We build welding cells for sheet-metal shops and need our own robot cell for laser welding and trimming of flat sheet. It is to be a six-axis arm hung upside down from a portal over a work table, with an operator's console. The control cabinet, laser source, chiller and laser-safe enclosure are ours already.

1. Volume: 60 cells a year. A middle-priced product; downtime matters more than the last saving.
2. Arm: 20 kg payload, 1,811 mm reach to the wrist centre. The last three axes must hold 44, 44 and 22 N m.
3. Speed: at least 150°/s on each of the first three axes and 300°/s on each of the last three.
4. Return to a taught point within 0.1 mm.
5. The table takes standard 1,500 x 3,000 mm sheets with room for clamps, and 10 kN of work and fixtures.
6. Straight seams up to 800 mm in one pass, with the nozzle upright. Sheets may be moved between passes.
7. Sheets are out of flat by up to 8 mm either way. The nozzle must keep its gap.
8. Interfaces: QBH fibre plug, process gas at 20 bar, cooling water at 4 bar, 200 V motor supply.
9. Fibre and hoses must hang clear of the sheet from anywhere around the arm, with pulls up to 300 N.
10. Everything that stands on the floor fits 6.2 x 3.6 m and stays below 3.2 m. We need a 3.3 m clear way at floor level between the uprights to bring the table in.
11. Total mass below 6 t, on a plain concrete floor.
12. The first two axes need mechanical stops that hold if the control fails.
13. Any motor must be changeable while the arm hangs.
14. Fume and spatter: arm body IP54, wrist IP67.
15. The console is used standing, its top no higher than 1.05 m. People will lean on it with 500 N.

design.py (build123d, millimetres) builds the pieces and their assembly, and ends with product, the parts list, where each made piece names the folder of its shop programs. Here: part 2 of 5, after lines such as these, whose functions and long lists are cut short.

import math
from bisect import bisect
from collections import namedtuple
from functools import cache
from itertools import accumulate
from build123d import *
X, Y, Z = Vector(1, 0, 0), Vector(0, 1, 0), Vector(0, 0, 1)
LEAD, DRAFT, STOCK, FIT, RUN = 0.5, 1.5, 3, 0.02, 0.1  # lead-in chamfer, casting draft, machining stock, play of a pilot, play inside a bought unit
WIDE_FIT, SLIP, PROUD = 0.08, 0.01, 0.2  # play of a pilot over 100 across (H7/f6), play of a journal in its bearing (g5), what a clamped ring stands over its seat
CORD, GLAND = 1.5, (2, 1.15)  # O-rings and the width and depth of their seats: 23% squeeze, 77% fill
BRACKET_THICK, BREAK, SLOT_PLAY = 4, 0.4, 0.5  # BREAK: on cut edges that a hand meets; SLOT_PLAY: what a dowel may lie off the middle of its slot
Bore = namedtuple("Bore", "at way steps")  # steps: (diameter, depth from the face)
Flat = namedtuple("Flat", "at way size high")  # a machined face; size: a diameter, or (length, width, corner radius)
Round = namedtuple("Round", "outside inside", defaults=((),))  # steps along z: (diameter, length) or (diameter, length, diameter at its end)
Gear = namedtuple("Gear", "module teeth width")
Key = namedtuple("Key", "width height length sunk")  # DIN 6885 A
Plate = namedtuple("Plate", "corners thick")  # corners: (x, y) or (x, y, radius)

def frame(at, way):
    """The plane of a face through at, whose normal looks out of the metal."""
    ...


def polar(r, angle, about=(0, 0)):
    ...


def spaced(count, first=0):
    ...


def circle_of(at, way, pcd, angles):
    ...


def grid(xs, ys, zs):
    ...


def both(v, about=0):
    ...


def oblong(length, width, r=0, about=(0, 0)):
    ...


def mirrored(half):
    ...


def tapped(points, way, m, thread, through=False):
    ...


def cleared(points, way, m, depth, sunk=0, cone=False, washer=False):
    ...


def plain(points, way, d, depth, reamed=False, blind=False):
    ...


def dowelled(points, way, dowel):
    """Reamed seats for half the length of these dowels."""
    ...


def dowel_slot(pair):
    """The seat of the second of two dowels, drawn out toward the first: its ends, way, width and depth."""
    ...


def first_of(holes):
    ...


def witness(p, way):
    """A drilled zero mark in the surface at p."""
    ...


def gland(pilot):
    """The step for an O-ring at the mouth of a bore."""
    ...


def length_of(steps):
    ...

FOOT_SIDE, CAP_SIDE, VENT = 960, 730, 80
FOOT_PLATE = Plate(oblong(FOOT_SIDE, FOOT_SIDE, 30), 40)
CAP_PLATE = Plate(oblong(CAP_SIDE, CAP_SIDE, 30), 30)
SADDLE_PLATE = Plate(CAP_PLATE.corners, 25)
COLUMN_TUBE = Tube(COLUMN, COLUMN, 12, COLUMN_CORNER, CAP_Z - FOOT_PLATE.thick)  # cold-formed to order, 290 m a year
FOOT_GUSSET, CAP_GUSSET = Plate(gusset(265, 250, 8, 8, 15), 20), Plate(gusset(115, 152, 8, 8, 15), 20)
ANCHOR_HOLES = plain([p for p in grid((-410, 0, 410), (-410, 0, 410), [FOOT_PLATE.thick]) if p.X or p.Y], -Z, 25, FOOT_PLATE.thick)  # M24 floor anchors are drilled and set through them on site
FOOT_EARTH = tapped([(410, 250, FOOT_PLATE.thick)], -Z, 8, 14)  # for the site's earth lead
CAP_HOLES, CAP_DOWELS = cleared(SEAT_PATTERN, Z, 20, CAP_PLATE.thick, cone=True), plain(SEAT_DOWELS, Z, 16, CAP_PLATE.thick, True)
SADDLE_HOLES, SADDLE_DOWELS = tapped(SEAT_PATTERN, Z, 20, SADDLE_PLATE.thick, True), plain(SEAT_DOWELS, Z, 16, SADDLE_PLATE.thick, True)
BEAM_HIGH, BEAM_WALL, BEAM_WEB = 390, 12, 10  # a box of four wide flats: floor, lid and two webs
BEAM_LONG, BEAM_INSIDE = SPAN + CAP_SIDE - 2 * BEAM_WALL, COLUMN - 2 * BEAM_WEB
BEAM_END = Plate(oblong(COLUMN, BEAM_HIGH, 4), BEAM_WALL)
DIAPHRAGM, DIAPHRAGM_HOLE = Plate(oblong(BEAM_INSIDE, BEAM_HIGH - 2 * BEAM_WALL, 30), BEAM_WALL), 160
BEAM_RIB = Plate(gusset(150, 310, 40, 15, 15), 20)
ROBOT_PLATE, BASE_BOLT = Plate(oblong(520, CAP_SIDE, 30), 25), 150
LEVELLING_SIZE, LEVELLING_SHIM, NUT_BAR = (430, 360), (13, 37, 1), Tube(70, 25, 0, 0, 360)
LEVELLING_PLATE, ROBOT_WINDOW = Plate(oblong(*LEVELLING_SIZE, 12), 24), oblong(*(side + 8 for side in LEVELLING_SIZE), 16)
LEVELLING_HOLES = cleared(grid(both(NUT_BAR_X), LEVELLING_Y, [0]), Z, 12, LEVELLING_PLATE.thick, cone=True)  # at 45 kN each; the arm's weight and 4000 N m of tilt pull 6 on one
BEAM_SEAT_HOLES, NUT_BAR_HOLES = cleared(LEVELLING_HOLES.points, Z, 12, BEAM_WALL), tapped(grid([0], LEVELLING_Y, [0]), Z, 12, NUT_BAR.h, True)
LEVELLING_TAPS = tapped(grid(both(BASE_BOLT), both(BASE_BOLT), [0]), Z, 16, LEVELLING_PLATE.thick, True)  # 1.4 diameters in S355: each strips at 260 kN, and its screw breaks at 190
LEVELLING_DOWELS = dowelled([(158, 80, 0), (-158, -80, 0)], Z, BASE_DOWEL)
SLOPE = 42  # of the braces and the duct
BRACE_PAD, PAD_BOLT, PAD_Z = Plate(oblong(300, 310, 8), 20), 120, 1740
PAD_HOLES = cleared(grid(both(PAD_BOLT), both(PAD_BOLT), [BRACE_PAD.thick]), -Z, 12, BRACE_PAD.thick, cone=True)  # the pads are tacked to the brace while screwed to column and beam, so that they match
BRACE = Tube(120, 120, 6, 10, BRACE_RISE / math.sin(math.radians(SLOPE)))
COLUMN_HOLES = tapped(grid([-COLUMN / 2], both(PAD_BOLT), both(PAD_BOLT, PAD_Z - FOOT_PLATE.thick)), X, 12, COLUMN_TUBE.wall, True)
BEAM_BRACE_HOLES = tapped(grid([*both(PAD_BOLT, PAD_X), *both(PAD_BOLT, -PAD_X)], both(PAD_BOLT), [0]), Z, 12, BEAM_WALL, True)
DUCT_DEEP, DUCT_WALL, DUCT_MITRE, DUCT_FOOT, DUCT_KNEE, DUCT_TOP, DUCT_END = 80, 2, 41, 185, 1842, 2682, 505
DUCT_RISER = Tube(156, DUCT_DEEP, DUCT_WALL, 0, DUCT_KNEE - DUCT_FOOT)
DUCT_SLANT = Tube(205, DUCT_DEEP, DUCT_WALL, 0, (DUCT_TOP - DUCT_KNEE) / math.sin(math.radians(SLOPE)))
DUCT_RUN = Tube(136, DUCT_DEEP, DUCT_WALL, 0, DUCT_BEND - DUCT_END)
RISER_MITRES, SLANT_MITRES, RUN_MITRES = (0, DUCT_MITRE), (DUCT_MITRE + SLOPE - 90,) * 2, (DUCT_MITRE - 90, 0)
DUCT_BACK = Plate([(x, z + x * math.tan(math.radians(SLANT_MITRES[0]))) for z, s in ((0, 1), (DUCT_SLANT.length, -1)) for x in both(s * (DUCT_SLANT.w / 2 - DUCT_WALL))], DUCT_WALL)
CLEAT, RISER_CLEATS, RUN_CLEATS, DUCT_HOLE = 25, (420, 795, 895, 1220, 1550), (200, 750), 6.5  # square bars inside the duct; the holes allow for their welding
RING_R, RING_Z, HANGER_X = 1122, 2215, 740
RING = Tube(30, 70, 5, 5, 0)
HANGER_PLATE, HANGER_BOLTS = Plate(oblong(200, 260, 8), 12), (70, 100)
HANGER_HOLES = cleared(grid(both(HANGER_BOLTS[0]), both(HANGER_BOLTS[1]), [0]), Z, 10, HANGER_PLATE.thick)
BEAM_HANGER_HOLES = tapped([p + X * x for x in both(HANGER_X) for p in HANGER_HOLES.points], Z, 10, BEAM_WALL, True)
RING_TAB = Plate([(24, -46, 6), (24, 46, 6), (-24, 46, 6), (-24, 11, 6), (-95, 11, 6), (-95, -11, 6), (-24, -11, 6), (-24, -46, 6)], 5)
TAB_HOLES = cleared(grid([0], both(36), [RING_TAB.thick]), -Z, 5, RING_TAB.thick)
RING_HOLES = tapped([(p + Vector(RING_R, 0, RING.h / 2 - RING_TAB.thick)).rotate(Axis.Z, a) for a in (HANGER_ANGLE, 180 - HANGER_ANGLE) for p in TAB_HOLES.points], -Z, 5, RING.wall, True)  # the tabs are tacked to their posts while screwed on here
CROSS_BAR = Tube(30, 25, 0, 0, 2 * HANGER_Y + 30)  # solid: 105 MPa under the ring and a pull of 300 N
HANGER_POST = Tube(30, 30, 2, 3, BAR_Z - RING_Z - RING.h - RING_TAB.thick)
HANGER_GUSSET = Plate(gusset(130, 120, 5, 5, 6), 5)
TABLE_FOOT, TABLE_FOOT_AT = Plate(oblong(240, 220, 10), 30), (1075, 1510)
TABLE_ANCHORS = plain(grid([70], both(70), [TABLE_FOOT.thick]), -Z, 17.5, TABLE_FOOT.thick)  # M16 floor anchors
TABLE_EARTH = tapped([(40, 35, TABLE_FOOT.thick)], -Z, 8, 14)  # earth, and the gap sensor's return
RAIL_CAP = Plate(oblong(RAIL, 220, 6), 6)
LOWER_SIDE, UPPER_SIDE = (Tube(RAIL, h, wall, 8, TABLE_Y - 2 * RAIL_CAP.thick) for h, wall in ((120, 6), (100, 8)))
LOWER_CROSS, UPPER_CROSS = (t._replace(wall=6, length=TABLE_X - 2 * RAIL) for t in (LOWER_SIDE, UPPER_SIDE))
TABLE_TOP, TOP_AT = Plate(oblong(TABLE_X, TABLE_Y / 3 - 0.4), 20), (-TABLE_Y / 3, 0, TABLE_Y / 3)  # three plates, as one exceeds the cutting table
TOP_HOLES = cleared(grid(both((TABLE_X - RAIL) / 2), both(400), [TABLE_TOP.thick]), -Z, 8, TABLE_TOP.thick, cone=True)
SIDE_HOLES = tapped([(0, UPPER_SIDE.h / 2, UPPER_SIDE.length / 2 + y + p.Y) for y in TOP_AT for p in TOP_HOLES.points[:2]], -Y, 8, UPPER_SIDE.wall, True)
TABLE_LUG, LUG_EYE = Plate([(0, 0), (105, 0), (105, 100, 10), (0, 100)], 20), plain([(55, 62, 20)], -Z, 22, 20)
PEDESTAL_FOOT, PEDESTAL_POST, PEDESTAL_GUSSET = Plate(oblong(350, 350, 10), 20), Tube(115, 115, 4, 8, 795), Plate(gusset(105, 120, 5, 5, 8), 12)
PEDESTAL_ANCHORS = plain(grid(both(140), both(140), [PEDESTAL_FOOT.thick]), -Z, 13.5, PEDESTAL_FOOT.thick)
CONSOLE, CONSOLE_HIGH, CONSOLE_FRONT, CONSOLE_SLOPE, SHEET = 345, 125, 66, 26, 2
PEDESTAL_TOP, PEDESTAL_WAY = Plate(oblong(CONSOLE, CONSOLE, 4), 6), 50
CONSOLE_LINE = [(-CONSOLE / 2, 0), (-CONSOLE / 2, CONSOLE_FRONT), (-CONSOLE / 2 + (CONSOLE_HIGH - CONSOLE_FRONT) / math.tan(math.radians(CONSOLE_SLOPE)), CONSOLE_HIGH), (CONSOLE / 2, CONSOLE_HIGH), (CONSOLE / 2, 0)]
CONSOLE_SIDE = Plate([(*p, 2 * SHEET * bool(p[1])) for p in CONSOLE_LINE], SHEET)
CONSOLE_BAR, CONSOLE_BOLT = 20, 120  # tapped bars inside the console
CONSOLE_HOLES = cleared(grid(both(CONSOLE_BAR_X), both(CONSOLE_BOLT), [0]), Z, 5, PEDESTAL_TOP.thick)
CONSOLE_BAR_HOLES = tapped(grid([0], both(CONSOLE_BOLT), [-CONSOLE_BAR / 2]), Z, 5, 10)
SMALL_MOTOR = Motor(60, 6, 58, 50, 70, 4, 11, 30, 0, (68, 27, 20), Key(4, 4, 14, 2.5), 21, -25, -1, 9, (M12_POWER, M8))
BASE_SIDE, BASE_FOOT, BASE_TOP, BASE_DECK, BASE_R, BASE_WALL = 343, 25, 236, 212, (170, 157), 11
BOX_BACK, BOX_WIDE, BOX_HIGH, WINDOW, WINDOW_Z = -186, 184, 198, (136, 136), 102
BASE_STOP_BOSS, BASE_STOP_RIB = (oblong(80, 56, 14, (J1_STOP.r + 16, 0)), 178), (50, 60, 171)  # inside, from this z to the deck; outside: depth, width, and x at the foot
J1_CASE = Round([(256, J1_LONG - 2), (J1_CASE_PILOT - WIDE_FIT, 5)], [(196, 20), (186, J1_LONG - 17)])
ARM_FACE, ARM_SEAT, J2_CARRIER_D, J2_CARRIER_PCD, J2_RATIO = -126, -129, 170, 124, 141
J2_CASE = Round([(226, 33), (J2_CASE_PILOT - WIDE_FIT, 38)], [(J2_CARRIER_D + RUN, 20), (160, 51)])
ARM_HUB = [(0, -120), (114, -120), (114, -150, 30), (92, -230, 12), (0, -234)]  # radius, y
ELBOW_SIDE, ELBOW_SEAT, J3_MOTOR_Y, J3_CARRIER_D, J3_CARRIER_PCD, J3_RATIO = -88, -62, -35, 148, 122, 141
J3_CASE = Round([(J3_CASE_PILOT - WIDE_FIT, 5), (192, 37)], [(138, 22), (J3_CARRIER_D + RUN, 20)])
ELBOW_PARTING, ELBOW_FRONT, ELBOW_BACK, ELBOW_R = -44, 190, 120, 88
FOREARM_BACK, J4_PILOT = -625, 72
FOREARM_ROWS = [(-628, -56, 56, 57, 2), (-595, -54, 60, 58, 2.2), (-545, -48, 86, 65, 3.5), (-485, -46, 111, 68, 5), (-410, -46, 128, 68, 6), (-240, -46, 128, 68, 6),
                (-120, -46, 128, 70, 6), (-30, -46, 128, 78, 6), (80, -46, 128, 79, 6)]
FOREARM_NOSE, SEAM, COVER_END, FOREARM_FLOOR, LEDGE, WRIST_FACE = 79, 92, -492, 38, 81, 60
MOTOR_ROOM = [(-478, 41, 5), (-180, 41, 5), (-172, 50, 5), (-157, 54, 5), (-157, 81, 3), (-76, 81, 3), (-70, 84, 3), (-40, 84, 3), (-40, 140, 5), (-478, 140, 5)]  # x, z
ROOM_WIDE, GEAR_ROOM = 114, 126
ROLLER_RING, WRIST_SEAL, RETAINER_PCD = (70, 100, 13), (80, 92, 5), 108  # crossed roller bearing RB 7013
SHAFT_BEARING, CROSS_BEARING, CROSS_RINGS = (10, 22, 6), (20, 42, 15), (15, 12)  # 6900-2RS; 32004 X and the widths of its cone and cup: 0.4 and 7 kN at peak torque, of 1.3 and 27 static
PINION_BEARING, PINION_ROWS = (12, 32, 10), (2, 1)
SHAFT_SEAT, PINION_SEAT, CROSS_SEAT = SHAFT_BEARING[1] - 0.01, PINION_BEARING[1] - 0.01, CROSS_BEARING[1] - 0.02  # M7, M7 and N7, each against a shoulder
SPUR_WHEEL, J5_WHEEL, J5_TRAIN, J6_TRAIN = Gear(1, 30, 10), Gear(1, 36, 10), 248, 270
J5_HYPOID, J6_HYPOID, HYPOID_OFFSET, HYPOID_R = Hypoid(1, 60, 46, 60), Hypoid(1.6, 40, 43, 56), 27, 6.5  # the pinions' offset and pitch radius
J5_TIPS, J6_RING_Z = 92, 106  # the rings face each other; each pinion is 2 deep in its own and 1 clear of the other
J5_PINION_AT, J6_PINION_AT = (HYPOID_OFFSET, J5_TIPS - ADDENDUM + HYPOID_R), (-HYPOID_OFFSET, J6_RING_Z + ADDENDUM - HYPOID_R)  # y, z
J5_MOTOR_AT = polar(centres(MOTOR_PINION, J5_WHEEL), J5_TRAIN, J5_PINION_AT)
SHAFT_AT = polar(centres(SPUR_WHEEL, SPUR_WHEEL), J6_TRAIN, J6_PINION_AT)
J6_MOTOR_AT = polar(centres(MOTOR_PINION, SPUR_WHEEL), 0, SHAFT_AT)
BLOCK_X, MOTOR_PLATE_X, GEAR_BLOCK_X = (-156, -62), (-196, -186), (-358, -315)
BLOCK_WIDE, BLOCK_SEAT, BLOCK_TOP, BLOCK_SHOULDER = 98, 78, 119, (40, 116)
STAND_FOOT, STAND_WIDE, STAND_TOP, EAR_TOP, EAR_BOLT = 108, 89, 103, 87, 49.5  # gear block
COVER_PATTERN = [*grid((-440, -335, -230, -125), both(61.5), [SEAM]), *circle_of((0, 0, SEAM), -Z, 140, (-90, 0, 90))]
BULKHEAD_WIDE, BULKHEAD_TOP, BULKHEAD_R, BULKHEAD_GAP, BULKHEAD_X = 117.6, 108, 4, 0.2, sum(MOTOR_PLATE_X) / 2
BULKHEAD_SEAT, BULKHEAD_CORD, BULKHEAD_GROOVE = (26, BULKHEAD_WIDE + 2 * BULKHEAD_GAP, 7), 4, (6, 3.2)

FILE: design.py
GASKET, GASKET_FITTED = Plate(mirrored([(COVER_END + 1, 60.5, 2), (-440, 66.3), (-125, 67), (-30, 76), (76, 76, 76)]), 1), 0.8
GASKET_NOTCH = [(BULKHEAD_X + s * along, y) for s in (-1, 1) for along, y in ((7, BULKHEAD_SEAT[1] / 2), (13, ROOM_WIDE / 2 - 1))[::s]]
GASKET_WINDOW = mirrored([(MOTOR_ROOM[0][0], ROOM_WIDE / 2 - 1, 5), *GASKET_NOTCH, (-110, ROOM_WIDE / 2 - 1), (-30, GEAR_ROOM / 2), (GEAR_ROOM / 2, GEAR_ROOM / 2, GEAR_ROOM / 2)])
GASKET_HOLES = cleared([(p.X, p.Y, GASKET.thick) for p in COVER_PATTERN], -Z, 4, GASKET.thick)
COVER_FACE, COVER_END_FACE = Flat((-205, 0, SEAM + GASKET_FITTED), Z, (600, 180, 0), 6), Flat((COVER_END + 0.5, 0, 105), X, (150, 40, 0), 8)
COVER_KEEL = Flat((-195, 0, FOREARM_ROWS[-1][2] - 0.5), -Z, (390, 20, 3), 6)  # cast on for the vises to grip; milled off, it leaves a narrow flat under the paint
COVER_ROOM = [(-480, 50, 106, 52, 6), (-440, 50, 118, 56, 6), (-400, 50, 123, 56, 6), (-130, 50, 123, 56, 6), (-60, 50, 123.5, 60, 6), (-20, 50, 123.5, 64, 6), (65, 50, 123.5, 64, 6)]
RETAINER = Round([(118, 4)], [(92, 4)])
RETAINER_HOLES = cleared(circle_of((0, 0, 4), -Z, RETAINER_PCD, spaced(8, 22.5)), -Z, 4, 4, cone=True)
RETAINER_TAPS = tapped(circle_of((0, 0, LEDGE - PROUD), -Z, RETAINER_PCD, spaced(8, 22.5)), -Z, 4, 10)
BLOCK_DOWEL = (6, 16)
BLOCK_HOLES, BLOCK_DOWELS = cleared(grid((-128, -90), both(7.5), [BLOCK_TOP]), -Z, 6, BLOCK_TOP - BLOCK_SEAT, 6.4), dowelled(grid((-71, -147), [0], [BLOCK_SEAT]), Z, BLOCK_DOWEL)
BLOCK_TAPS, LEDGE_DOWELS = tapped([(p.X, p.Y, BLOCK_SEAT) for p in BLOCK_HOLES.points], -Z, 6, 12), BLOCK_DOWELS._replace(way=-Z)
BLOCK_BORES = [Bore((x, *at), way, [(PINION_SEAT, rows * PINION_BEARING[2]), (27, rows * PINION_BEARING[2] + 1)]) for x, way in zip(BLOCK_X, (X, -X)) for at, rows in zip((J5_PINION_AT, J6_PINION_AT), PINION_ROWS)]
J5_SPACER, PINION_SPACER = (Round([(17, long)], [(12.2, long)]) for long in (BLOCK_X[1] - BLOCK_X[0] - 2 * rows * PINION_BEARING[2] for rows in PINION_ROWS))  # ground to length for the preload
PINION_SHIM = (12, 18, 0.3)  # DIN 988, chosen for the tooth contact
PINION_NUT, PINION_TAIL, PINION_KEY = (12, 18, 6), 8, SMALL_MOTOR.key  # M12x1: it clamps wheel, bearings and spacer with 12 kN, against 3.7 of thrust at the peak
BLOCK_WAYS = plain([(BLOCK_X[0], *at) for at in (J5_PINION_AT, J6_PINION_AT)], X, 24, BLOCK_X[1] - BLOCK_X[0])
# Motor plate and gear block each stand on four screws and two dowels, whose seats in the forearm are reamed in one set-up with those of the pinion block; each of the three has a seat for one dowel and a slot for the other
PLATE_FOOT, PLATE_FOOT_Y, FLOOR_DOWEL = (28, 8.5, 12), 50.5, (4, 12)  # length, width, height
PLATE_FEET = [oblong(*PLATE_FOOT[1:], 0, (y, FOREARM_FLOOR + PLATE_FOOT[2] / 2)) for y in both(PLATE_FOOT_Y)]
MOTOR_PLATE_HOLES = cleared(grid((-201, -219), both(PLATE_FOOT_Y), [FOREARM_FLOOR + PLATE_FOOT[2]]), -Z, 4, PLATE_FOOT[2])
GEAR_BLOCK_HOLES = cleared(grid((-351, -330), both(EAR_BOLT), [EAR_TOP]), -Z, 5, EAR_TOP - FOREARM_FLOOR)
MOTOR_PLATE_DOWELS, GEAR_BLOCK_DOWELS = (dowelled(grid([x], both(y), [FOREARM_FLOOR]), Z, FLOOR_DOWEL) for x, y in ((-210, PLATE_FOOT_Y), (-337, 44)))
FLOOR_DOWELS = dowelled(MOTOR_PLATE_DOWELS.points + GEAR_BLOCK_DOWELS.points, -Z, FLOOR_DOWEL)
FLOOR_TAPS = [tapped([(p.X, p.Y, FOREARM_FLOOR) for p in h.points], -Z, h.m, deep) for h, deep in ((MOTOR_PLATE_HOLES, 10), (GEAR_BLOCK_HOLES, 13))]
FOREARM_CLIP_HOLE, CLIP_POST = tapped([(-463, 50, FOREARM_FLOOR)], -Z, 4, 8), 30
FOREARM_PORTS = [tapped([(14, 78, 86)], -Y, 6, 18, True), tapped([(-170, 69, 58)], -Y, 6, 12, True)]  # grease in at the ring gears and out beside the spur wheels
MOTOR_PLATE_BORES = [Bore((MOTOR_PLATE_X[0], *J5_MOTOR_AT), X, [gland(SMALL_MOTOR.pilot), (SMALL_MOTOR.pilot, 11)]), Bore((MOTOR_PLATE_X[1], *SHAFT_AT), -X, [(SHAFT_SEAT, SHAFT_BEARING[2]), (18, 11)])]
# The gear block is a closed grease room: the motor and its O-ring shut it behind, a pressed bush with a sealed bearing in front
GEAR_BLOCK_BORES = [Bore((GEAR_BLOCK_X[0], *J6_MOTOR_AT), X, [gland(SMALL_MOTOR.pilot), (SMALL_MOTOR.pilot, 4), (30, 31.5)]), Bore((GEAR_BLOCK_X[1], *SHAFT_AT), -X, [(36, 10), (34, 37)])]
GEAR_BUSH = Round([(GEAR_BLOCK_BORES[1].steps[0][0] + 0.04, 10)], [(SHAFT_SEAT, SHAFT_BEARING[2] + PROUD), (18, 4 - PROUD)])  # its bearing has room to float, as plate and block are both dowelled
GEAR_BLOCK_PORT = tapped([(-340, J6_MOTOR_AT[0], STAND_TOP)], -Z, 6, 18, True)
MOTOR_PLATE_TAPS = tapped(circle_of((MOTOR_PLATE_X[1], *J5_MOTOR_AT), -X, SMALL_MOTOR.pcd, spaced(4, 45)), -X, 4, 10, True)  # their screws are set in thread sealant
GEAR_BLOCK_TAPS = tapped(circle_of((GEAR_BLOCK_X[0], *J6_MOTOR_AT), X, SMALL_MOTOR.pcd, spaced(4, 45)), X, 4, 10)
SPUR_BLANK, SPUR_KEY = Round([(32, 10), (18, 9), (13.5, 1)], [(10, 20)]), Key(3, 3, 14, 1.8)
J5_WHEEL_BLANK, J6_WHEEL_BLANK = (Round([(g.module * (g.teeth + 2), g.width), (21, 9), (17.5, 1)], [(PINION_BEARING[0], 20)]) for g in (J5_WHEEL, SPUR_WHEEL))
SPUR_LONG = length_of(SPUR_BLANK.outside)
SHAFT_MIDDLE = MOTOR_PLATE_X[1] - GEAR_BLOCK_X[0] - 45
DRIVE_SHAFT = Round([(10 - SLIP, 25.5), (12, SHAFT_MIDDLE), (10 - SLIP, 25.5)])
SHAFT_LONG = length_of(DRIVE_SHAFT.outside)
SHAFT_KEY_AT, END_WASHER = 9.5, (4.3, 16, 3)
SHAFT_TAPS = [tapped([(0, 0, z)], way, 4, 9) for z, way in ((0, Z), (SHAFT_LONG, -Z))]

# wrist, about its centre
HOUSING_FRONT, HOUSING_UNDER, HUB_PILOT, HUB_PCD, REAR_SEAL = 82, 51, 96, 110, (56, 66, 5)
HOUSING_RING = [(0, 20), (40, 22, 6), (58, 42, 8), (58.5, 88), (0, 88)]  # radius, x
HOUSING_FOOT = [(0, 20), (50, 28, 8), (56, 35, 4), (69, 37, 4), (70, 57), (0, 57)]  # radius, z
HOUSING_WEB = [(-32, 36, 3), (0, 10, 20), (14, -8, 6), (50, -8, 3), (50, 36, 3)]  # x, z
HOUSING_FRONT_FACE, HOUSING_UNDER_FACE = Flat((HOUSING_FRONT - PROUD, 0, 0), -X, 130, 8), Flat((-5, 0, HOUSING_UNDER), -Z, (142, 160, 10), 10)
GUIDE_SEAT = (54, 6)
J6_BORE = Bore(HOUSING_FRONT_FACE.at, -X, [(ROLLER_RING[1], ROLLER_RING[2] - PROUD), (95, 47), (REAR_SEAL[1], 53), (58, 56), (GUIDE_SEAT[0], 56 + GUIDE_SEAT[1])])
HUB_BORE = Bore((0, 0, HOUSING_UNDER), -Z, [(HUB_PILOT, 17)])
HUB_ANGLES = spaced(8)[1:]
HOUSING_HUB_TAPS = tapped(circle_of(HUB_BORE.at, -Z, HUB_PCD, HUB_ANGLES), -Z, 5, 9)
HOUSING_CAP_TAPS = tapped(circle_of(J6_BORE.at, -X, RETAINER_PCD, spaced(8, 22.5)), -X, 4, 9)
HOUSING_PORTS = [tapped([(56, s * 59, 0)], Y * -s, 6, 12, True) for s in (-1, 1)]  # grease for the mitre pair, in and out
J5_RING_PILOT, J6_RING_PILOT, RING_SHIM = 48, 24, (70, 80, 0.5)
WRIST_HUB = Round([(HUB_PILOT - FIT, 2), (126, 8), (WRIST_SEAL[0], 9), (ROLLER_RING[0] - SLIP, 11.5), (J5_RING_PILOT - FIT, 4.5)], [(CROSS_SEAT, CROSS_BEARING[2]), (37, 5), (CROSS_SEAT, CROSS_BEARING[2])])
CONES_APART = WRIST_HUB.inside[1][1] + 2 * (CROSS_BEARING[2] - CROSS_RINGS[0])
CROSS_SPACER = Round([(26, CONES_APART)], [(20.2, CONES_APART)])  # ground to length for the preload
HUB_Z, HUB_FACE, RING_GEAR_PCD, RING_GEAR_ANGLES = HOUSING_UNDER - 2, length_of(WRIST_HUB.outside[:4]), 60, spaced(12)
HUB_HOLES = cleared(circle_of((0, 0, 10), -Z, HUB_PCD, HUB_ANGLES), -Z, 5, 8, 5.2)
HUB_TAPS = tapped(circle_of((0, 0, HUB_FACE), -Z, RING_GEAR_PCD, RING_GEAR_ANGLES), -Z, 5, 10)
HUB_SHIM = (49, 54, 1)  # chosen to fill the measured gap: the J5 ring rests on a shim at each side of its screws, so it clamps its bearing and stays flat
J5_RING = [(J5_RING_PILOT / 2, -0.5), (RING_SHIM[0] / 2 - RUN, -0.5), (RING_SHIM[0] / 2 - RUN, RING_SHIM[2]), (RING_SHIM[1] / 2, RING_SHIM[2]), (RING_SHIM[1] / 2, 4.8), (J5_HYPOID.outer, 4.8),
           (J5_HYPOID.outer, J5_TIPS - LEDGE), (J5_HYPOID.inner, J5_TIPS - LEDGE), (J5_HYPOID.inner, 8.5), (J5_RING_PILOT / 2, 8.5)]  # radius, z
J5_RING_HOLES = cleared(circle_of((0, 0, 8.5), -Z, RING_GEAR_PCD, RING_GEAR_ANGLES), -Z, 5, 9.5, 4.5)
CROSS_Z, J6_RING_PCD, J6_RING_SEAT = 39.5, 37, 47  # the J5 ring passes over this seat
J6_RING_SPACER = Round([(J6_RING_SEAT, 2)], [(J6_RING_PILOT + 0.4, 2)])
J6_SPACER_HOLES = cleared(circle_of((0, 0, 2), -Z, J6_RING_PCD, spaced(10)), -Z, 5, 2)
# The cross shaft is turned from bar that is sold quenched and tempered. At 80 N m its relief sees 140 MPa of bending and 58 of torsion: 310 with the notch, against a fatigue limit of 450
CROSS_RELIEF = (1, 0.4, 3)  # at the shoulder: radius, depth, length
CROSS_SHAFT = Round([(CROSS_BEARING[0] - SLIP, 44.5), (26, 12), (J6_RING_SEAT, 8), (J6_RING_PILOT - FIT, 6)])
CROSS_FLATS, CROSS_TIGHT, CROSS_WASHER = 17, 0.02, (25, 3.5)  # the mitre pinion is pressed on a hexagon: 190 MPa on its flats at 80 N m
CROSS_TAPS, CROSS_END_TAP = tapped(circle_of((0, 0, length_of(CROSS_SHAFT.outside[:3])), -Z, J6_RING_PCD, spaced(10)), -Z, 5, 8, True), tapped([(0, 0, 0)], Z, 5, 11)
J6_RING = [(J6_RING_PILOT / 2, 0), (J6_RING_SEAT / 2, 0), (J6_RING_SEAT / 2 + 2, 3), (J6_HYPOID.inner, 3), (J6_HYPOID.inner, 0), (J6_HYPOID.outer, 0), (J6_HYPOID.outer, 6), (J6_HYPOID.inner, 10), (J6_RING_PILOT / 2, 10)]
J6_RING_HOLES = cleared(circle_of((0, 0, 10), -Z, J6_RING_PCD, spaced(10)), -Z, 5, 10, 5.5)  # at 6 kN each, the least, they slip at 108 N m even if oily; the peak is 80
MITRE, MITRE_PCD, TOOL_PCD, WRIST_BORE = Gear(2, 45, 9), 60, 68, 50
MITRE_BACKLASH, MITRE_SHIMS = 0.02, [(20, 28, 0.5), RING_SHIM]  # lapped as a pair, and set by a shim behind each gear: 0.06 at the nozzle
MITRE_CONE, MITRE_FACE = MITRE.module * MITRE.teeth / math.sqrt(2), HOUSING_FRONT - ROLLER_RING[2]
MITRE_TAPS = tapped(circle_of((0, 0, MITRE_FACE + 4), -Z, MITRE_PCD, spaced(4)), -Z, 4, 10)
FLANGE = Round([(ROLLER_RING[0] - SLIP, 8.8), (WRIST_SEAL[0], 18)], [(WRIST_BORE, 26.8)])
FLANGE_LONG = length_of(FLANGE.outside)
FLANGE_HOLES = cleared(circle_of((0, 0, FLANGE_LONG), -Z, MITRE_PCD, spaced(4)), -Z, 4, FLANGE_LONG, 10)
FLANGE_TAPS = tapped(circle_of((0, 0, FLANGE_LONG), -Z, TOOL_PCD, spaced(8, 22.5)), -Z, 4, 9)
FLANGE_DOWEL = plain(circle_of((0, 0, FLANGE_LONG), -Z, TOOL_PCD, [45]), -Z, 4, 6, True, True)
MITRE_DOWEL = (5, 16)  # two carry the torque from mitre wheel to flange: 68 MPa of shear at 80 N m. The wheel is ordered with a seat for one and a radial slot for the other
MITRE_DOWELS, FLANGE_DRIVE_DOWELS = dowelled(circle_of((0, 0, MITRE_FACE + 4), -Z, MITRE_PCD, spaced(2, 45)), -Z, MITRE_DOWEL), dowelled(circle_of((0, 0, 0), Z, MITRE_PCD, spaced(2, 45)), Z, MITRE_DOWEL)
BEARING_CAP = Round([(117, 8)], [(WRIST_SEAL[1], 6), (81, 2)])  # cap and hub are bedded on the housing in flange sealant
CAP_SCREWS = cleared(circle_of((0, 0, 8), -Z, RETAINER_PCD, spaced(8, 22.5)), -Z, 4, 8, 4.2)

# tool: adapter, height slide and laser head, about the wrist centre
ADAPTER = Round([(WRIST_BORE - FIT, 3), (84, 10), (38, 80), (20 - 2 * RUN, 3)], [(16, 96)])  # the stub at its far end only guides the tool plate onto the dowels
ADAPTER_HOLES = cleared(circle_of((0, 0, 13), -Z, TOOL_PCD, spaced(8, 22.5)), -Z, 4, 10, 4.5)
ADAPTER_SLOT, STEM_PCD = dowel_slot(plain([(0, 0, 3), (*polar(TOOL_PCD / 2, 45), 3)], Z, FLANGE_DOWEL.d, 10.5)), 28  # the pilot centres the adapter, and the flange's dowel clocks it
ADAPTER_TAPS = tapped(circle_of((0, 0, 93), -Z, STEM_PCD, spaced(4, 45)), -Z, 5, 13)
TOOL_DOWEL = (4, 10)  # two in each joint from adapter to head, one in a seat and one in a slot
STEM_DOWELS = dowelled(circle_of((0, 0, 93), -Z, STEM_PCD, spaced(2)), -Z, TOOL_DOWEL)
# A capsule slip ring sits in the adapter's mouth. A cross pin on its core lies in the slot of a guide, which is fast to the wrist housing and keeps the lead off the turning bore
SLIP_CASE, SLIP_BACK, SLIP_PCD = Round([(22, 30), (44, 3)]), 4, 35
SLIP_CORE, SLIP_PIN = Round([(16, 20), (12, 9 + RUN), (20, 14 - RUN)]), (4, 32, 38)  # the pin's diameter, length and place
SLIP_HOLES = cleared(circle_of((0, 0, length_of(SLIP_CASE.outside)), -Z, SLIP_PCD, spaced(3, 90)), -Z, 3, SLIP_CASE.outside[1][1])
SLIP_TAPS, SLIP_ROOM = tapped(circle_of((0, 0, 0), Z, SLIP_PCD, spaced(3, 90)), Z, 3, 7), plain([(0, 0, 0)], Z, 22.5, 72, blind=True)
LEAD_GUIDE = Round([(GUIDE_SEAT[0] + 0.09, GUIDE_SEAT[1]), (WRIST_BORE - 2, 62)], [(44, 58), (21, 10)])
GUIDE_SLOT = (grid(both(WRIST_BORE / 2 + 4), [0], [length_of(LEAD_GUIDE.outside) - 6]), 5, 6)  # the ends of its floor, width, depth
TOOL_PLATE_X, TOOL_PLATE_Z, TOOL_WIDE, SLIDE_BOLTS = (190, 200), (-50, 42), 76, (32, (-44, 36))
TOOL_PLATE_HOLES = cleared(circle_of((TOOL_PLATE_X[1], 0, 0), -X, STEM_PCD, spaced(4, 45)), -X, 5, 10, 5.5)
TOOL_PLATE_BORE = Bore((TOOL_PLATE_X[0], 0, 0), X, [(20, 3.5), (ADAPTER.inside[0][0], 11)])
TOOL_PLATE_TAPS = tapped(grid([TOOL_PLATE_X[1]], both(SLIDE_BOLTS[0]), SLIDE_BOLTS[1]), -X, 4, 10, True)
SLIDE_X, SLIDE_Z, SLIDE_WIDE, SLIDE_MOTOR, STROKE = 240, (-62, 42), 46, (42, 100), 10
CARRIAGE_X, CARRIAGE_Z, HEAD_X, HEAD_SIDE, HEAD_Z = 258, (-30, 20), 298, 56, (-72, 30)
HEAD_BACK = HEAD_X - HEAD_SIDE / 2
HEAD_PLATE_HOLES = cleared(grid([HEAD_BACK], both(33), (-24, 14)), -X, 4, HEAD_BACK - CARRIAGE_X, 4.5)
SLIDE_HOLES = cleared([p + X * 5 for p in TOOL_PLATE_TAPS.points], -X, 4, 5)
CARRIAGE_TAPS = tapped([(CARRIAGE_X, p.Y, p.Z) for p in HEAD_PLATE_HOLES.points], -X, 4, 10)
HEAD_BOLTS = cleared(grid([CARRIAGE_X], both(20), (-22, 4)), X, 5, HEAD_BACK - CARRIAGE_X, 5.5)
HEAD_TAPS = tapped([(HEAD_BACK, p.Y, p.Z) for p in HEAD_BOLTS.points], X, 5, 12)
PLATE_DOWELS = dowelled(grid([TOOL_PLATE_X[0]], both(STEM_PCD / 2), [0]), X, TOOL_DOWEL)
SLIDE_DOWELS, CARRIAGE_DOWELS, HEAD_DOWELS = (dowelled(grid([x], both(y), [z]), way, TOOL_DOWEL) for x, y, z, way in ((TOOL_PLATE_X[1], 32, -4, -X), (CARRIAGE_X, 33, -5, X), (HEAD_BACK, 20, -9, -X)))
LENS, WINDOW_GLASS, APERTURE, BARREL_THREAD = (28, 5), (28, 6), 24.5, (36, 1.5, 9)  # diameter, pitch, length
FOCAL = (79, 150)  # the fibre ends 79 before the first lens; as drawn the second brings the 16 mm beam to a point 1 beyond the nozzle, and the window moves it 2 further
# Four screws shift the collimating lens 0.75 each way, and so the beam 1.4 in the nozzle. The focusing lens slides along a scale and is clamped: focus from the nozzle's end to 10 beyond it
CENTRING_CELL, FOCUS_RANGE, FOCUS_Z, LENS_RING = Round([(33, 8)], [(APERTURE, 2), (LENS[0] + 0.1, LENS[1] + 1)]), (-3, 7), -14, (30, 1, 5)  # each cell's pocket takes the O-ring too
CELL_LEAD = 0.2
FOCUS_CELL = Round([(32.9, 30)], [(APERTURE, 17), (LENS[0] + 0.1, LENS[1] + GLAND[1]), (LENS_RING[0] - LENS_RING[1], 3 - GLAND[1]), LENS_RING[::2]])
LENS_KEEPER = Round([(LENS[0] + 0.8, 2.5), (LENS_RING[0], 4)], [(APERTURE, 6.5)])
FOCUS_TAP = tapped([(0, -FOCUS_CELL.outside[0][0] / 2, 13)], Y, 4, 4.5, True)
FOCUS_SLOT = grid([HEAD_X], [-HEAD_SIDE / 2], [FOCUS_Z + z for z in FOCUS_RANGE])
FOCUS_TICKS, TICK = [grid((HEAD_X + 6, HEAD_X + 10), [-HEAD_SIDE / 2], [FOCUS_SLOT[0].Z + 2.5 * k]) for k in range(5)], (1.5, 0.3)
HEAD_BORES = [Bore((HEAD_X, 0, HEAD_Z[0]), Z, [(BARREL_THREAD[0] - BARREL_THREAD[1], 22 + GLAND[1])]), Bore((HEAD_X, 0, HEAD_Z[1]), -Z, [(BARREL_THREAD[0] - BARREL_THREAD[1], 15), (33, 61)])]
CENTRING_Z = HEAD_Z[0] + HEAD_BORES[0].steps[0][1]
CENTRING_TAPS = [tapped([Vector(HEAD_X, 0, CENTRING_Z - 3.5) - way * (HEAD_SIDE / 2)], way, 4, 11, True) for way in (X, Y, -X, -Y)]
WATER_PORTS = [tapped([(HEAD_X - 18, s * HEAD_SIDE / 2, -40)], Y * -s, 5, 8)._replace(depth=HEAD_SIDE / 2 + 1) for s in (-1, 1)]  # cooling water crosses the body between the lenses
HEAD_THREAD_DEEP = 12
HEAD_WAY = plain([(HEAD_X, 0, HEAD_Z[0])], Z, APERTURE, HEAD_Z[1] - HEAD_Z[0])
SENSOR_BOX, SENSOR_Z = (16, 40, 42), -21
SENSOR_HOLES = cleared(grid([HEAD_X + HEAD_SIDE / 2 + SENSOR_BOX[0]], both(14), [SENSOR_Z]), -X, 3, SENSOR_BOX[0], 6)
SENSOR_TAPS = tapped([(HEAD_X + HEAD_SIDE / 2, p.Y, p.Z) for p in SENSOR_HOLES.points], -X, 3, 8)
SLIDE_SOCKET, SENSOR_SOCKET = X * TOOL_PLATE_X[1], (249, 31, CARRIAGE_Z[0])
NOZZLE_SOCKET = (HEAD_X + (HEAD_SIDE + SENSOR_BOX[0]) / 2, 10, SENSOR_Z + SENSOR_BOX[2] / 2)
SPIGOT = [(32, 6), (BARREL_THREAD[0], 6), (33.5, 3)]  # nose, thread, relief
QBH_TAP, CONE_TAP, INSULATOR_TAP = (26, 1.5, 15), (*BARREL_THREAD[:2], 12), (14, 1.5, 17)  # diameter, pitch, depth
COLLIMATOR = Round([*SPIGOT, (48, 62), (48, 10, 40)], [(22, 66), (APERTURE, 6), QBH_TAP[::2]])  # its nose covers the O-ring wherever the cell is shifted
FOCUS_BARREL = Round([*SPIGOT, (46, 47.5)], [(APERTURE, 48), (CONE_TAP[0] - CONE_TAP[1], 2.5), CONE_TAP[::2]])
# The protective window lies in a drawer across the barrel, sunk under a lens ring that holds it on its O-ring. The cone's nose centres and clamps the drawer, and one turn back frees it
DRAWER_Z, DRAWER_X = (31, 48.8), both(FOCUS_BARREL.outside[-1][0] / 2)
DRAWER, DRAWER_SLOT = oblong(35.6, DRAWER_Z[1] - DRAWER_Z[0], 3, (0, sum(DRAWER_Z) / 2)), (36, 18, 3)
DRAWER_WAYS = [Flat((s * 0.3, 0, DRAWER_Z[0] + DRAWER_SLOT[1] / 2), X * s, DRAWER_SLOT, DRAWER_X[1] + 0.5) for s in (-1, 1)]
DRAWER_BORE = Bore((0, 0, DRAWER_Z[0]), Z, [(LENS_RING[0] - LENS_RING[1], 7), (WINDOW_GLASS[0] + 0.1, 7 + WINDOW_GLASS[1] + GLAND[1]), (22, 19)])
DRAWER_TAP, DRAWER_SEAT = plain([DRAWER_BORE.at], Z, *LENS_RING[::2]), Flat((0, 0, FOCUS_BARREL.inside[0][1]), -Z, SPIGOT[0][0] + 0.2, 1)
NOZZLE_CONE = Round([*SPIGOT, (42, 12), (36, 24, 22)], [(WINDOW_GLASS[0] + 0.1, GLAND[1]), (22, 30 - GLAND[1]), (INSULATOR_TAP[0] - INSULATOR_TAP[1], 4), INSULATOR_TAP[::2]])
GAS_SEAT, FITTING_SEAL = Flat((0, 19, 21), -Y, (30, 14, 0), 3), (5, 8, 0.5)  # a flat for the fitting's sealing ring
GAS_PORT = tapped([GAS_SEAT.at], -Y, 5, 8, True)
INSULATOR = Round([(14, 14), (20, 14)], [(6.5, 16), (8, 12)])
NOZZLE, NOZZLE_FLATS = Round([(8, 8), (6.4, 2), (14.6, 4), (14.6, 9.5, 4)], [(4, 20.5), (2, 3)]), 13
QBH = Round([(QBH_TAP[0], 10), (32, 12)], [(16, 22)])  # QBH fibre socket

# zero marks: a pair lines up across each joint, J1 at mid travel and the others as drawn. They tell the motor's turn, and its encoder the rest
BASE_MARK, J1_CASE_MARK = witness((0, 134, BASE_TOP), -Z), witness((0, J1_CASE.outside[0][0] / 2, 5), -Y)
ARM_MARK, J2_CASE_MARK = witness((ARM_HUB[1][0], ARM_FACE - 5, 0), -X), witness((J2_CASE.outside[0][0] / 2, 0, 5), -X)
ELBOW_MARK, J3_CASE_MARK = witness((1 - ELBOW_R, ELBOW_SIDE + 12, 0), X), witness((-J3_CASE.outside[1][0] / 2, 0, 37), X)
FOREARM_REAR_MARK, J4_CASE_MARK = witness((FOREARM_BACK + 5, FOREARM_ROWS[0][3], 0), -Y), witness((63, 0, 0), Z)
FOREARM_FRONT_MARK, HOUSING_MARK = witness((-74, 0, WRIST_FACE), Z), witness((-69, 0, HOUSING_UNDER - 5), X)
FLANGE_MARK, CAP_MARK = witness((WRIST_SEAL[0] / 2, 0, FLANGE_LONG - 5), -X), witness((50, 0, BEARING_CAP.outside[0][1]), -Z)

# harness clips: the bundle's diameter at base, shoulder, and wrist
CLIP_L, CLIP_M, CLIP_S, CLIP_BAND, CLIP_WIDE = 18, 13, 9, 1.5, 12
AXES = [f"J{k}" for k in range(1, 7)]
ENCODER_NETS = [["+5V", "GND", "VBAT", f"{j}_SD", f"{j}_XSD", "SCREEN"] for j in AXES]
CAN_NETS = ["CAN_H", "CAN_L", "SCREEN"]
SIGNAL_NETS = ["+5V", "GND", *(net for nets in ENCODER_NETS for net in nets[3:5]), *CAN_NETS]
# plug pairs on the walls under the arm cover, each small enough to pass the tubes of J2 and J3: housing, x, y, its row, and the circuits that it carries
LINK_Z = 450
LINKS = {"J3 link": ("Mini-Fit 2x3", -19, -162.5, X, ["J3 power"]), "J4 link": ("Micro-Fit 2x3", 0, -160.5, X, ["J4 power"]), "wrist link": ("Micro-Fit 2x6", 21, -161.5, X, ["J5 power", "J6 power"]),
         "elbow data": ("Nano-Fit 2x6", -54, -206, Y, ["J3 encoder", "J4 encoder"]), "tool link": ("Nano-Fit 2x3", 54, -194, Y, ["slide"]), "wrist data": ("Nano-Fit 2x6", 54, -214, Y, ["J5 encoder", "J6 encoder"])}


# ================================================================ sketches and features that many pieces share
def outline(corners, plane=Plane.XY):
    """A face through the corners, each rounded by its radius."""
    if sum(a[0] * b[1] - a[1] * b[0] for a, b in zip(corners, [*corners[1:], corners[0]])) < 0:
        corners = corners[::-1]
    points, bends = [Vector(c[0], c[1]) for c in corners], []
    for k, corner in enumerate(corners):
        p, r = points[k], corner[2] if len(corner) > 2 else 0
        a, b = (points[k - 1] - p).normalized(), (points[(k + 1) % len(points)] - p).normalized()
        half = math.acos(max(-1, min(1, a.dot(b)))) / 2
        bends.append((p + a * r / math.tan(half), p + (a + b).normalized() * (r / math.sin(half) - r), p + b * r / math.tan(half)) if r else (p,))
    edges = []
    for before, bend in zip(bends[-1:] + bends, bends):
        if (bend[0] - before[-1]).length > 1e-6:
            edges.append(Edge.make_line(before[-1], bend[0]))
        if len(bend) > 1:
            edges.append(Edge.make_three_point_arc(*bend))
    return plane * Face(Wire(edges))


def contour(steps, side, lead=LEAD):
    """(radius, z) along stepped diameters, with a chamfer on each outer corner; side: 1 a shaft, -1 a bore."""
    points, z = [], 0
    for k, (d, long, *cone) in enumerate(steps):
        r0, r1 = d / 2, (cone[0] if cone else d) / 2
        before = side * (r0 - points[-1][0]) if k else 2
        after = side * (r1 - steps[k + 1][0] / 2) if k + 1 < len(steps) else 2
        points += [(r0 - side * lead, z), (r0, z + lead)] if before > 0.8 and long > 1.5 and lead and not cone else [(r0, z)]
        z += long
        points += [(r1, z - lead), (r1 - side * lead, z)] if after > 0.8 and long > 1.5 and lead and not cone else [(r1, z)]
    return [p for k, p in enumerate(points) if not k or p != points[k - 1]]


def half_section(piece, lead=LEAD):
    inside = contour(piece.inside, -1, lead) or [(0, 0), (0, length_of(piece.outside))]
    return outline(contour(piece.outside, 1, lead) + inside[::-1], Plane.XZ)


def spun(profile, axis=Z, at=(0, 0, 0)):
    """A solid of revolution from (radius, place along the axis, corner radius)."""
    return frame(at, -axis) * Solid.revolve(outline(profile, Plane.XZ), 360, Axis.Z)


def strip(line, thick, plane):
    """The section of a bent sheet whose outer side follows the line; the inner radius is one thickness."""
    points = [Vector(*p) for p in line]
    ways = [(b - a).normalized() for a, b in zip(points, points[1:])]
    normals = [Z.cross(w) * math.copysign(1, ways[0].cross(ways[1]).Z) for w in ways]
    inner = [p + (a + b) * (thick / (1 + a.dot(b))) for p, a, b in zip(points, normals[:1] + normals, normals + normals[-1:])]
    bent = [0 < k < len(points) - 1 for k in range(len(points))]
    return outline([(p.X, p.Y, 2 * thick * b) for p, b in zip(points, bent)] + [(p.X, p.Y, thick * b) for p, b in zip(inner, bent)][::-1], plane)


def drill(*patterns):
    holes = []
    for h in patterns:
        steps = [(h.seat, h.sunk)] if h.sunk else [(h.m, h.thread)] if h.thread else []
        steps += [(h.d, h.depth)] if h.thread < h.depth else []
        over = 1 if h.thread == h.depth else 0
        profile = [p for (d, deep), start in zip(steps, [0] + [s[1] for s in steps]) for p in ((d / 2, start), (d / 2, deep + over))]
        if h.cone:
            profile[:1] = [(h.cone / 2, 0), (h.d / 2, (h.cone - h.d) / 2)]
        holes += [spun([(0, 0), *profile, (0, profile[-1][1])], h.way, p) for p in h.points]
    if holes:
        add(holes, mode=Mode.SUBTRACT)


def mouth_of(b):
    """Radius and depth of the edge that has the lead-in; it lies under the O-ring's step, if there is one."""
    return (b.steps[1][0] / 2, GLAND[1]) if b.steps[0][1] == GLAND[1] else (b.steps[0][0] / 2, 0)


def bore(*bores):
    for b in bores:
        profile = [p for (d, deep), start in zip(b.steps, [0] + [s[1] for s in b.steps]) for p in ((d / 2, start), (d / 2, deep))]
        r, deep = mouth_of(b)
        k = profile.index((r, deep))
        add(spun([(0, 0), *profile[:k], (r + LEAD, deep), (r, deep + LEAD), *profile[k + 1:], (0, profile[-1][1])], b.way, b.at), mode=Mode.SUBTRACT)


def face_off(*flats):
    for f in flats:
        plane = frame(f.at, f.way)
        extrude(outline(oblong(*f.size), plane) if isinstance(f.size, tuple) else Face(Wire.make_circle(f.size / 2, plane)), f.high, dir=-f.way, mode=Mode.SUBTRACT)


def seat_and_slot(pair):
    """One dowel locates the piece, and the other only clocks it."""
    drill(first_of(pair))
    slot(*dowel_slot(pair))


def face_at(piece, at, way):
    """The largest flat face through at, square to way."""
    return piece.faces().filter_by(Axis(at, way)).filter_by(lambda f: abs((f.center() - Vector(at)).dot(way)) < 0.01).sort_by(SortBy.AREA)[-1]


def break_edges(*rims):
    chamfer([edge for rim in rims for edge in rim.edges()], BREAK)


def slot(ends, way, wide, deep):
    a, b = ends
    extrude(outline(oblong((b - a).length + wide, wide, wide / 2), Plane((a + b) / 2, b - a, way)), deep, dir=way, mode=Mode.SUBTRACT)


def teeth(gear, backlash=0.08):
    """The face of a 20 degree involute spur gear, a tooth on +x."""
    pitch = gear.module * gear.teeth / 2
    base, root, tip = pitch * math.cos(math.radians(20)), pitch - 1.25 * gear.module, pitch + gear.module
    unrolled = lambda r: math.tan(math.acos(min(base / r, 1))) - math.acos(min(base / r, 1))
    half = lambda r: math.degrees((math.pi * gear.module / 2 - backlash) / (2 * pitch) + unrolled(pitch) - unrolled(r))
    edges = []
    for a in spaced(gear.teeth):
        up, down = ([polar(r, a + side * half(r)) for r in (root, pitch, tip)] for side in (-1, 1))
        edges += [Edge.make_three_point_arc(*up), Edge.make_line(up[2], down[2]), Edge.make_three_point_arc(*down[::-1]), Edge.make_line(down[0], polar(root, a + 360 / gear.teeth - half(root)))]
    return Face(Wire(edges))


def keyway_top(d, key):
    return d / 2 + key.height - key.sunk + 0.2


def broach(d, key, start, end):
    extrude(outline(oblong(keyway_top(d, key), key.width, 0, (keyway_top(d, key) / 2, 0)), Plane.XY.offset(start)), end - start, mode=Mode.SUBTRACT)


def key_place(d, key, z):
    return Plane((d / 2 - key.sunk, 0, z), x_dir=Z, z_dir=X)


def key_seat(d, key, z):
    extrude(outline(oblong(key.length, key.width, key.width / 2), key_place(d, key, z)), key.height, mode=Mode.SUBTRACT)


def box_section(t):
    return outline(oblong(t.w, t.h, t.r)) - outline(oblong(t.w - 2 * t.wall, t.h - 2 * t.wall, max(t.r - t.wall, 0)))


def duct_end(t, z, angle, inward, edge):
    """(x, z) along the mitred end of a folded channel; from each fold out to the edge it is cut square."""
    fold, rise = t.w / 2 - 2 * t.wall, math.tan(math.radians(angle))
    points = []
    for s in (-1, 1):
        on_mitre, cut_back = z + s * rise * fold, z + s * rise * t.w / 2
        side = [(s * fold, on_mitre), (s * fold, cut_back), (s * edge, cut_back)] if s * rise * inward > 0 else [(s * fold, on_mitre), (s * edge, on_mitre)]
        points += side[::s] if angle else side[-1:]
    return points


def duct_outline(t, mitres, edge):
    return duct_end(t, 0, mitres[0], 1, edge) + duct_end(t, t.length, mitres[1], -1, edge)[::-1]


def mitred(section, t, start, end):
    """A length along z whose ends are sawn at these angles about y."""
    extrude(Pos(0, 0, -t.w) * section, t.length + 2 * t.w, dir=Z)
    cut = [(x, z + x * math.tan(math.radians(a))) for z, a, xs in ((0, start, both(t.w)), (t.length, end, both(-t.w))) for x in xs]
    extrude(outline(cut, Plane.XZ), t.h + 1, both=True, mode=Mode.INTERSECT)


def shrunk(corners, by):
    """The same outline, moved inward."""
    points, out = [Vector(c[0], c[1]) for c in corners], []
    hand = math.copysign(1, sum(a.cross(b).Z for a, b in zip(points, points[1:] + points[:1])))
    for before, p, after, corner in zip(points[-1:] + points, points, points[1:] + points[:1], corners):
        a, b = (Z.cross(w.normalized()) * hand for w in (p - before, after - p))
        p += (a + b) * (by / (1 + a.dot(b)))
        out.append((p.X, p.Y, corner[2] - by * math.copysign(1, a.cross(b).Z * hand)))
    return out

def drafted(corners, plane, ahead, behind, edge=0, draft=DRAFT):
    """A cast pad that tapers both ways from the parting plane, with rounded edges."""
    with BuildPart() as pad:
        loft([outline(shrunk(corners, abs(z) * math.tan(math.radians(draft))), plane.offset(z)) for z in sorted({-behind, 0, ahead})], ruled=True)
        if edge:
            ends = [z for z in (-behind, ahead) if z]
            fillet([e for e in pad.edges() if any(abs(plane.to_local_coords(e @ 0.5).Z - z) < 0.01 for z in ends)], edge)
    return pad.part


def crowned(corners, plane, half, shift):
    """A prism across the parting plane whose two ends are shifted, so that its working face has draft."""
    wire = outline(corners, plane).outer_wire()
    return Solid.make_loft([Pos(plane.z_dir * s * half + shift * abs(s) * half * math.tan(math.radians(DRAFT))) * wire for s in (-1, 0, 1)], True)


def link_section(x, y0, y1, half, n, slope):
    """A full, rounded section at x: y0 to y1 on the parting, half to each side of it; n: 2 an ellipse, 6 nearly square."""
    y, wide, edges = (y0 + y1) / 2, (y1 - y0) / 2, []
    for high in (half, -half):
        lean, turns = min(slope * half, 0.6 * wide), [k * math.pi / 400 for k in range(401)]
        rise = [abs(math.sin(t)) ** (2 / n) if 0 < k < 400 else 0 for k, t in enumerate(turns)]
        fine = [Vector(x, y + (wide - lean * r) * math.copysign(abs(math.cos(t)) ** (2 / n), math.cos(t)), high * r) for t, r in zip(turns, rise)]
        run = [0, *accumulate((b - a).length for a, b in zip(fine, fine[1:]))]
        spots = [(bisect(run, s := run[-1] * k / 16) - 1, s) for k in range(1, 16)]
        points = [fine[0], *(fine[i] + (fine[i + 1] - fine[i]) * ((s - run[i]) / (run[i + 1] - run[i])) for i, s in spots), fine[-1]]
        ways = [Vector(0, -lean, way * high).normalized() * (run[-1] / 16) for way in (1, -1)]
        edges.append(Edge.make_spline(points, ways, parameters=list(range(17)), scale=False))
    return Wire(edges)


def evened(rows, count=24):
    """Rows at even steps, on curves that pass through the given ones and never overshoot them."""
    steps = [math.hypot(b[0] - a[0], max(abs(v - u) for u, v in zip(a[1:4], b[1:4]))) for a, b in zip(rows, rows[1:])]
    rates = [[(v - u) / h for u, v in zip(a, b)] for a, b, h in zip(rows, rows[1:], steps)]
    slopes = [rates[0], *([2 * p * q / (p + q) if p * q > 0 else 0 for p, q in zip(a, b)] for a, b in zip(rates, rates[1:])), rates[-1]]
    out = []
    for i in range(count):
        s, k = i * sum(steps) / (count - 1), 0
        while k < len(steps) - 1 and s > steps[k]:
            s, k = s - steps[k], k + 1
        t, h = s / steps[k], steps[k]
        out.append([(1 + 2 * t) * (1 - t) ** 2 * a + t * (1 - t) ** 2 * h * p + t * t * (3 - 2 * t) * b + t * t * (t - 1) * h * q for a, b, p, q in zip(rows[k], rows[k + 1], slopes[k], slopes[k + 1])])
    return out


def link_body(rows, plane, count=24, nose=0):
    """A smooth solid through the rows, along the plane's x; nose rounds its far end in plan."""
    if nose:
        x, y0, y1, half, n = rows[-1]
        rows = rows[:-1] + [(x - nose * (1 - math.sqrt(1 - f * f)), y0, y1 - 24 * (1 - f) ** 2, half * f, n) for f in (1, 0.99, 0.97, 0.93, 0.87, 0.8, 0.7, 0.6, 0.5, 0.4, 0.3, 0.2, 0.12)]
    return Solid.make_loft([plane * link_section(*r, math.tan(math.radians(2))) for r in evened(rows, count)])


ALONG_ARM = Plane((0, 0, 0), x_dir=Z, z_dir=-X)


def side_plane(y):
    """x, z outlines at this y; the normal looks to -y."""
    return Plane.XZ.offset(-y)


# ================================================================ portal, ring, table, pedestal
def cut_plate(plate, *patterns, opening=0, dressed=False):
    with BuildPart() as piece:
        extrude(outline(plate.corners), plate.thick)
        if dressed:
            break_edges(*piece.faces().filter_by(Axis.Z))
        if opening:
            Hole(opening / 2)
        drill(*patterns)
    return piece.part


def sawn_tube(tube, *patterns):
    with BuildPart() as piece:
        extrude(box_section(tube), tube.length, dir=Z)
        drill(*patterns)
    return piece.part


def turned(piece, *patterns, lead=LEAD):
    with BuildPart() as part:
        revolve(half_section(piece, lead), Axis.Z)
        drill(*patterns)
    return part.part


def make_foot_plate():
    return cut_plate(FOOT_PLATE, ANCHOR_HOLES, FOOT_EARTH, opening=VENT, dressed=True)


def make_column():
    return sawn_tube(COLUMN_TUBE, COLUMN_HOLES)


def make_cap_plate():
    return cut_plate(CAP_PLATE, CAP_HOLES, CAP_DOWELS, dressed=True)


def make_foot_gusset():
    return cut_plate(FOOT_GUSSET, dressed=True)


def make_cap_gusset():
    return cut_plate(CAP_GUSSET)


def make_beam():
    with BuildPart() as beam:
        extrude(outline(oblong(BEAM_LONG, BEAM_INSIDE)), BEAM_WALL)
        drill(BEAM_BRACE_HOLES, BEAM_HANGER_HOLES, BEAM_SEAT_HOLES)
    return beam.part


def make_beam_web():
    with BuildPart() as web:
        Box(BEAM_LONG, BEAM_WEB, BEAM_HIGH)
    return web.part


def make_beam_lid():
    with BuildPart() as lid:
        Box(BEAM_LONG, BEAM_INSIDE, BEAM_WALL)
    return lid.part


def make_beam_end():
    return cut_plate(BEAM_END, dressed=True)


def make_diaphragm():
    return cut_plate(DIAPHRAGM, opening=DIAPHRAGM_HOLE)


def make_saddle_plate():
    return cut_plate(SADDLE_PLATE, SADDLE_HOLES, SADDLE_DOWELS, dressed=True)


def make_beam_rib():
    return cut_plate(BEAM_RIB, dressed=True)


def make_robot_plate():
    with BuildPart() as plate:
        extrude(outline(ROBOT_PLATE.corners) - outline(ROBOT_WINDOW), ROBOT_PLATE.thick, dir=Z)
        break_edges(*(face.outer_wire() for face in plate.faces().filter_by(Axis.Z)))
    return plate.part


def make_nut_bar():
    return cut_plate(Plate(oblong(NUT_BAR.w, NUT_BAR.length), NUT_BAR.h), NUT_BAR_HOLES)


def make_levelling_plate():
    return cut_plate(LEVELLING_PLATE, LEVELLING_HOLES, LEVELLING_TAPS, LEVELLING_DOWELS, dressed=True)


def make_brace():
    with BuildPart() as brace:
        mitred(box_section(BRACE), BRACE, SLOPE, SLOPE - 90)
    return brace.part


def make_brace_pad():
    return cut_plate(BRACE_PAD, PAD_HOLES, opening=VENT / 2, dressed=True)


def duct_holes(duct, places):
    return [cleared(grid([s * duct.w / 2], [DUCT_DEEP - CLEAT / 2], places), X * -s, 5, DUCT_WALL)._replace(d=DUCT_HOLE) for s in (-1, 1)]


def folded_duct(t, mitres, *patterns):
    with BuildPart() as duct:
        extrude(strip([(-t.w / 2, t.h), (-t.w / 2, 0), (t.w / 2, 0), (t.w / 2, t.h)], t.wall, Plane.XY.offset(-t.w)), t.length + 2 * t.w, dir=Z)
        extrude(outline(duct_outline(t, mitres, t.w), Plane.XZ), t.h + 1, both=True, mode=Mode.INTERSECT)
        drill(*patterns)
    return duct.part


def make_duct_riser():
    return folded_duct(DUCT_RISER, RISER_MITRES, *duct_holes(DUCT_RISER, RISER_CLEATS))


def make_duct_slant():
    return folded_duct(DUCT_SLANT, SLANT_MITRES)


def make_duct_back():
    return cut_plate(DUCT_BACK)


def make_duct_run():
    return folded_duct(DUCT_RUN, RUN_MITRES, *duct_holes(DUCT_RUN, RUN_CLEATS))


def cleat_holes(duct):
    return [tapped([(s * (duct.w / 2 - DUCT_WALL), 0, 0)], X * -s, 5, 10) for s in (-1, 1)]


def cleat(duct):
    with BuildPart() as bar:
        Box(duct.w - 2 * DUCT_WALL, CLEAT, CLEAT)
        drill(*cleat_holes(duct))
    return bar.part


def make_riser_cleat():
    return cleat(DUCT_RISER)


def make_run_cleat():
    return cleat(DUCT_RUN)


def make_ring_half():
    with BuildPart() as ring:
        revolve(Plane.XZ * Pos(RING_R, 0) * box_section(RING), Axis.Z, 180)
        drill(RING_HOLES)
    return ring.part


def make_hanger_plate():
    return cut_plate(HANGER_PLATE, HANGER_HOLES, dressed=True)


def make_cross_bar():
    with BuildPart() as bar:
        extrude(outline(oblong(CROSS_BAR.w, CROSS_BAR.h)), CROSS_BAR.length)
    return bar.part


def make_hanger_post():
    return sawn_tube(HANGER_POST)


def make_hanger_gusset():
    return cut_plate(HANGER_GUSSET)


def make_ring_tab():
    return cut_plate(RING_TAB, TAB_HOLES)


def make_table_foot():
    return cut_plate(TABLE_FOOT, TABLE_ANCHORS, TABLE_EARTH, dressed=True)


def make_lower_side_rail():
    return sawn_tube(LOWER_SIDE)


def make_upper_side_rail():
    return sawn_tube(UPPER_SIDE, SIDE_HOLES)


def make_lower_cross_rail():
    return sawn_tube(LOWER_CROSS)


def make_upper_cross_rail():
    return sawn_tube(UPPER_CROSS)


def make_rail_cap():
    return cut_plate(RAIL_CAP)


def make_table_lug():
    return cut_plate(TABLE_LUG, LUG_EYE)


def make_table_top():
    return cut_plate(TABLE_TOP, TOP_HOLES, dressed=True)


def make_pedestal_foot():
    return cut_plate(PEDESTAL_FOOT, PEDESTAL_ANCHORS, opening=PEDESTAL_WAY, dressed=True)


def make_pedestal_post():
    return sawn_tube(PEDESTAL_POST)


def make_pedestal_gusset():
    return cut_plate(PEDESTAL_GUSSET)


def make_pedestal_top():
    return cut_plate(PEDESTAL_TOP, CONSOLE_HOLES, opening=PEDESTAL_WAY, dressed=True)


def make_console_hood():
    with BuildPart() as hood:
        extrude(strip(CONSOLE_LINE, SHEET, Plane.XZ), CONSOLE / 2 - SHEET, both=True)
    return hood.part


def make_console_side():
    return cut_plate(CONSOLE_SIDE, dressed=True)


def make_console_bar():
    with BuildPart() as bar:
        Box(CONSOLE_BAR, 2 * (CONSOLE_BOLT + CONSOLE_BAR), CONSOLE_BAR)
        drill(CONSOLE_BAR_HOLES)
    return bar.part


# ================================================================ base and J1
@cache
def base_casting():
    """The outside as cast, and the core."""
    parting, (r0, r1) = Plane.XY.offset(-STOCK), BASE_R
    with BuildPart() as skin:
        add(drafted(oblong(BASE_SIDE + 2, BASE_SIDE + 2, 22), parting, BASE_FOOT + 2 + STOCK, 0, 4))
        add(spun([(0, -STOCK), (r0 + 4, -STOCK), (r1, BASE_TOP + STOCK, 6), (0, BASE_TOP + STOCK)]))
        add(drafted(oblong(120, BOX_WIDE + 4, 12, (BOX_BACK + 54.8, 0)), parting, BOX_HIGH + STOCK, 0, 6, 1.1))
        add(drafted(oblong(*BASE_STOP_RIB[:2], 16, (BASE_STOP_RIB[2] - BASE_STOP_RIB[0] / 2, 0)), parting, BASE_TOP + STOCK + 2, 0, 2))
    with BuildPart() as core:
        add(spun([(0, -50), (r0 - BASE_WALL, -50), (r0 - BASE_WALL + 2, -STOCK), (r1 - BASE_WALL + 2, BASE_DECK - 2, 26), (56, BASE_DECK - 2, 4), (54, BASE_TOP + 35), (0, BASE_TOP + 35)]))
        extrude(outline(oblong(*WINDOW, 12, (0, WINDOW_Z)), Plane.YZ.offset(BOX_BACK - 20)), 110)
        add(drafted(BASE_STOP_BOSS[0], Plane.XY.offset(BASE_TOP), 0, BASE_TOP - BASE_STOP_BOSS[1], 5), mode=Mode.SUBTRACT)
    return skin.part, [core.part]
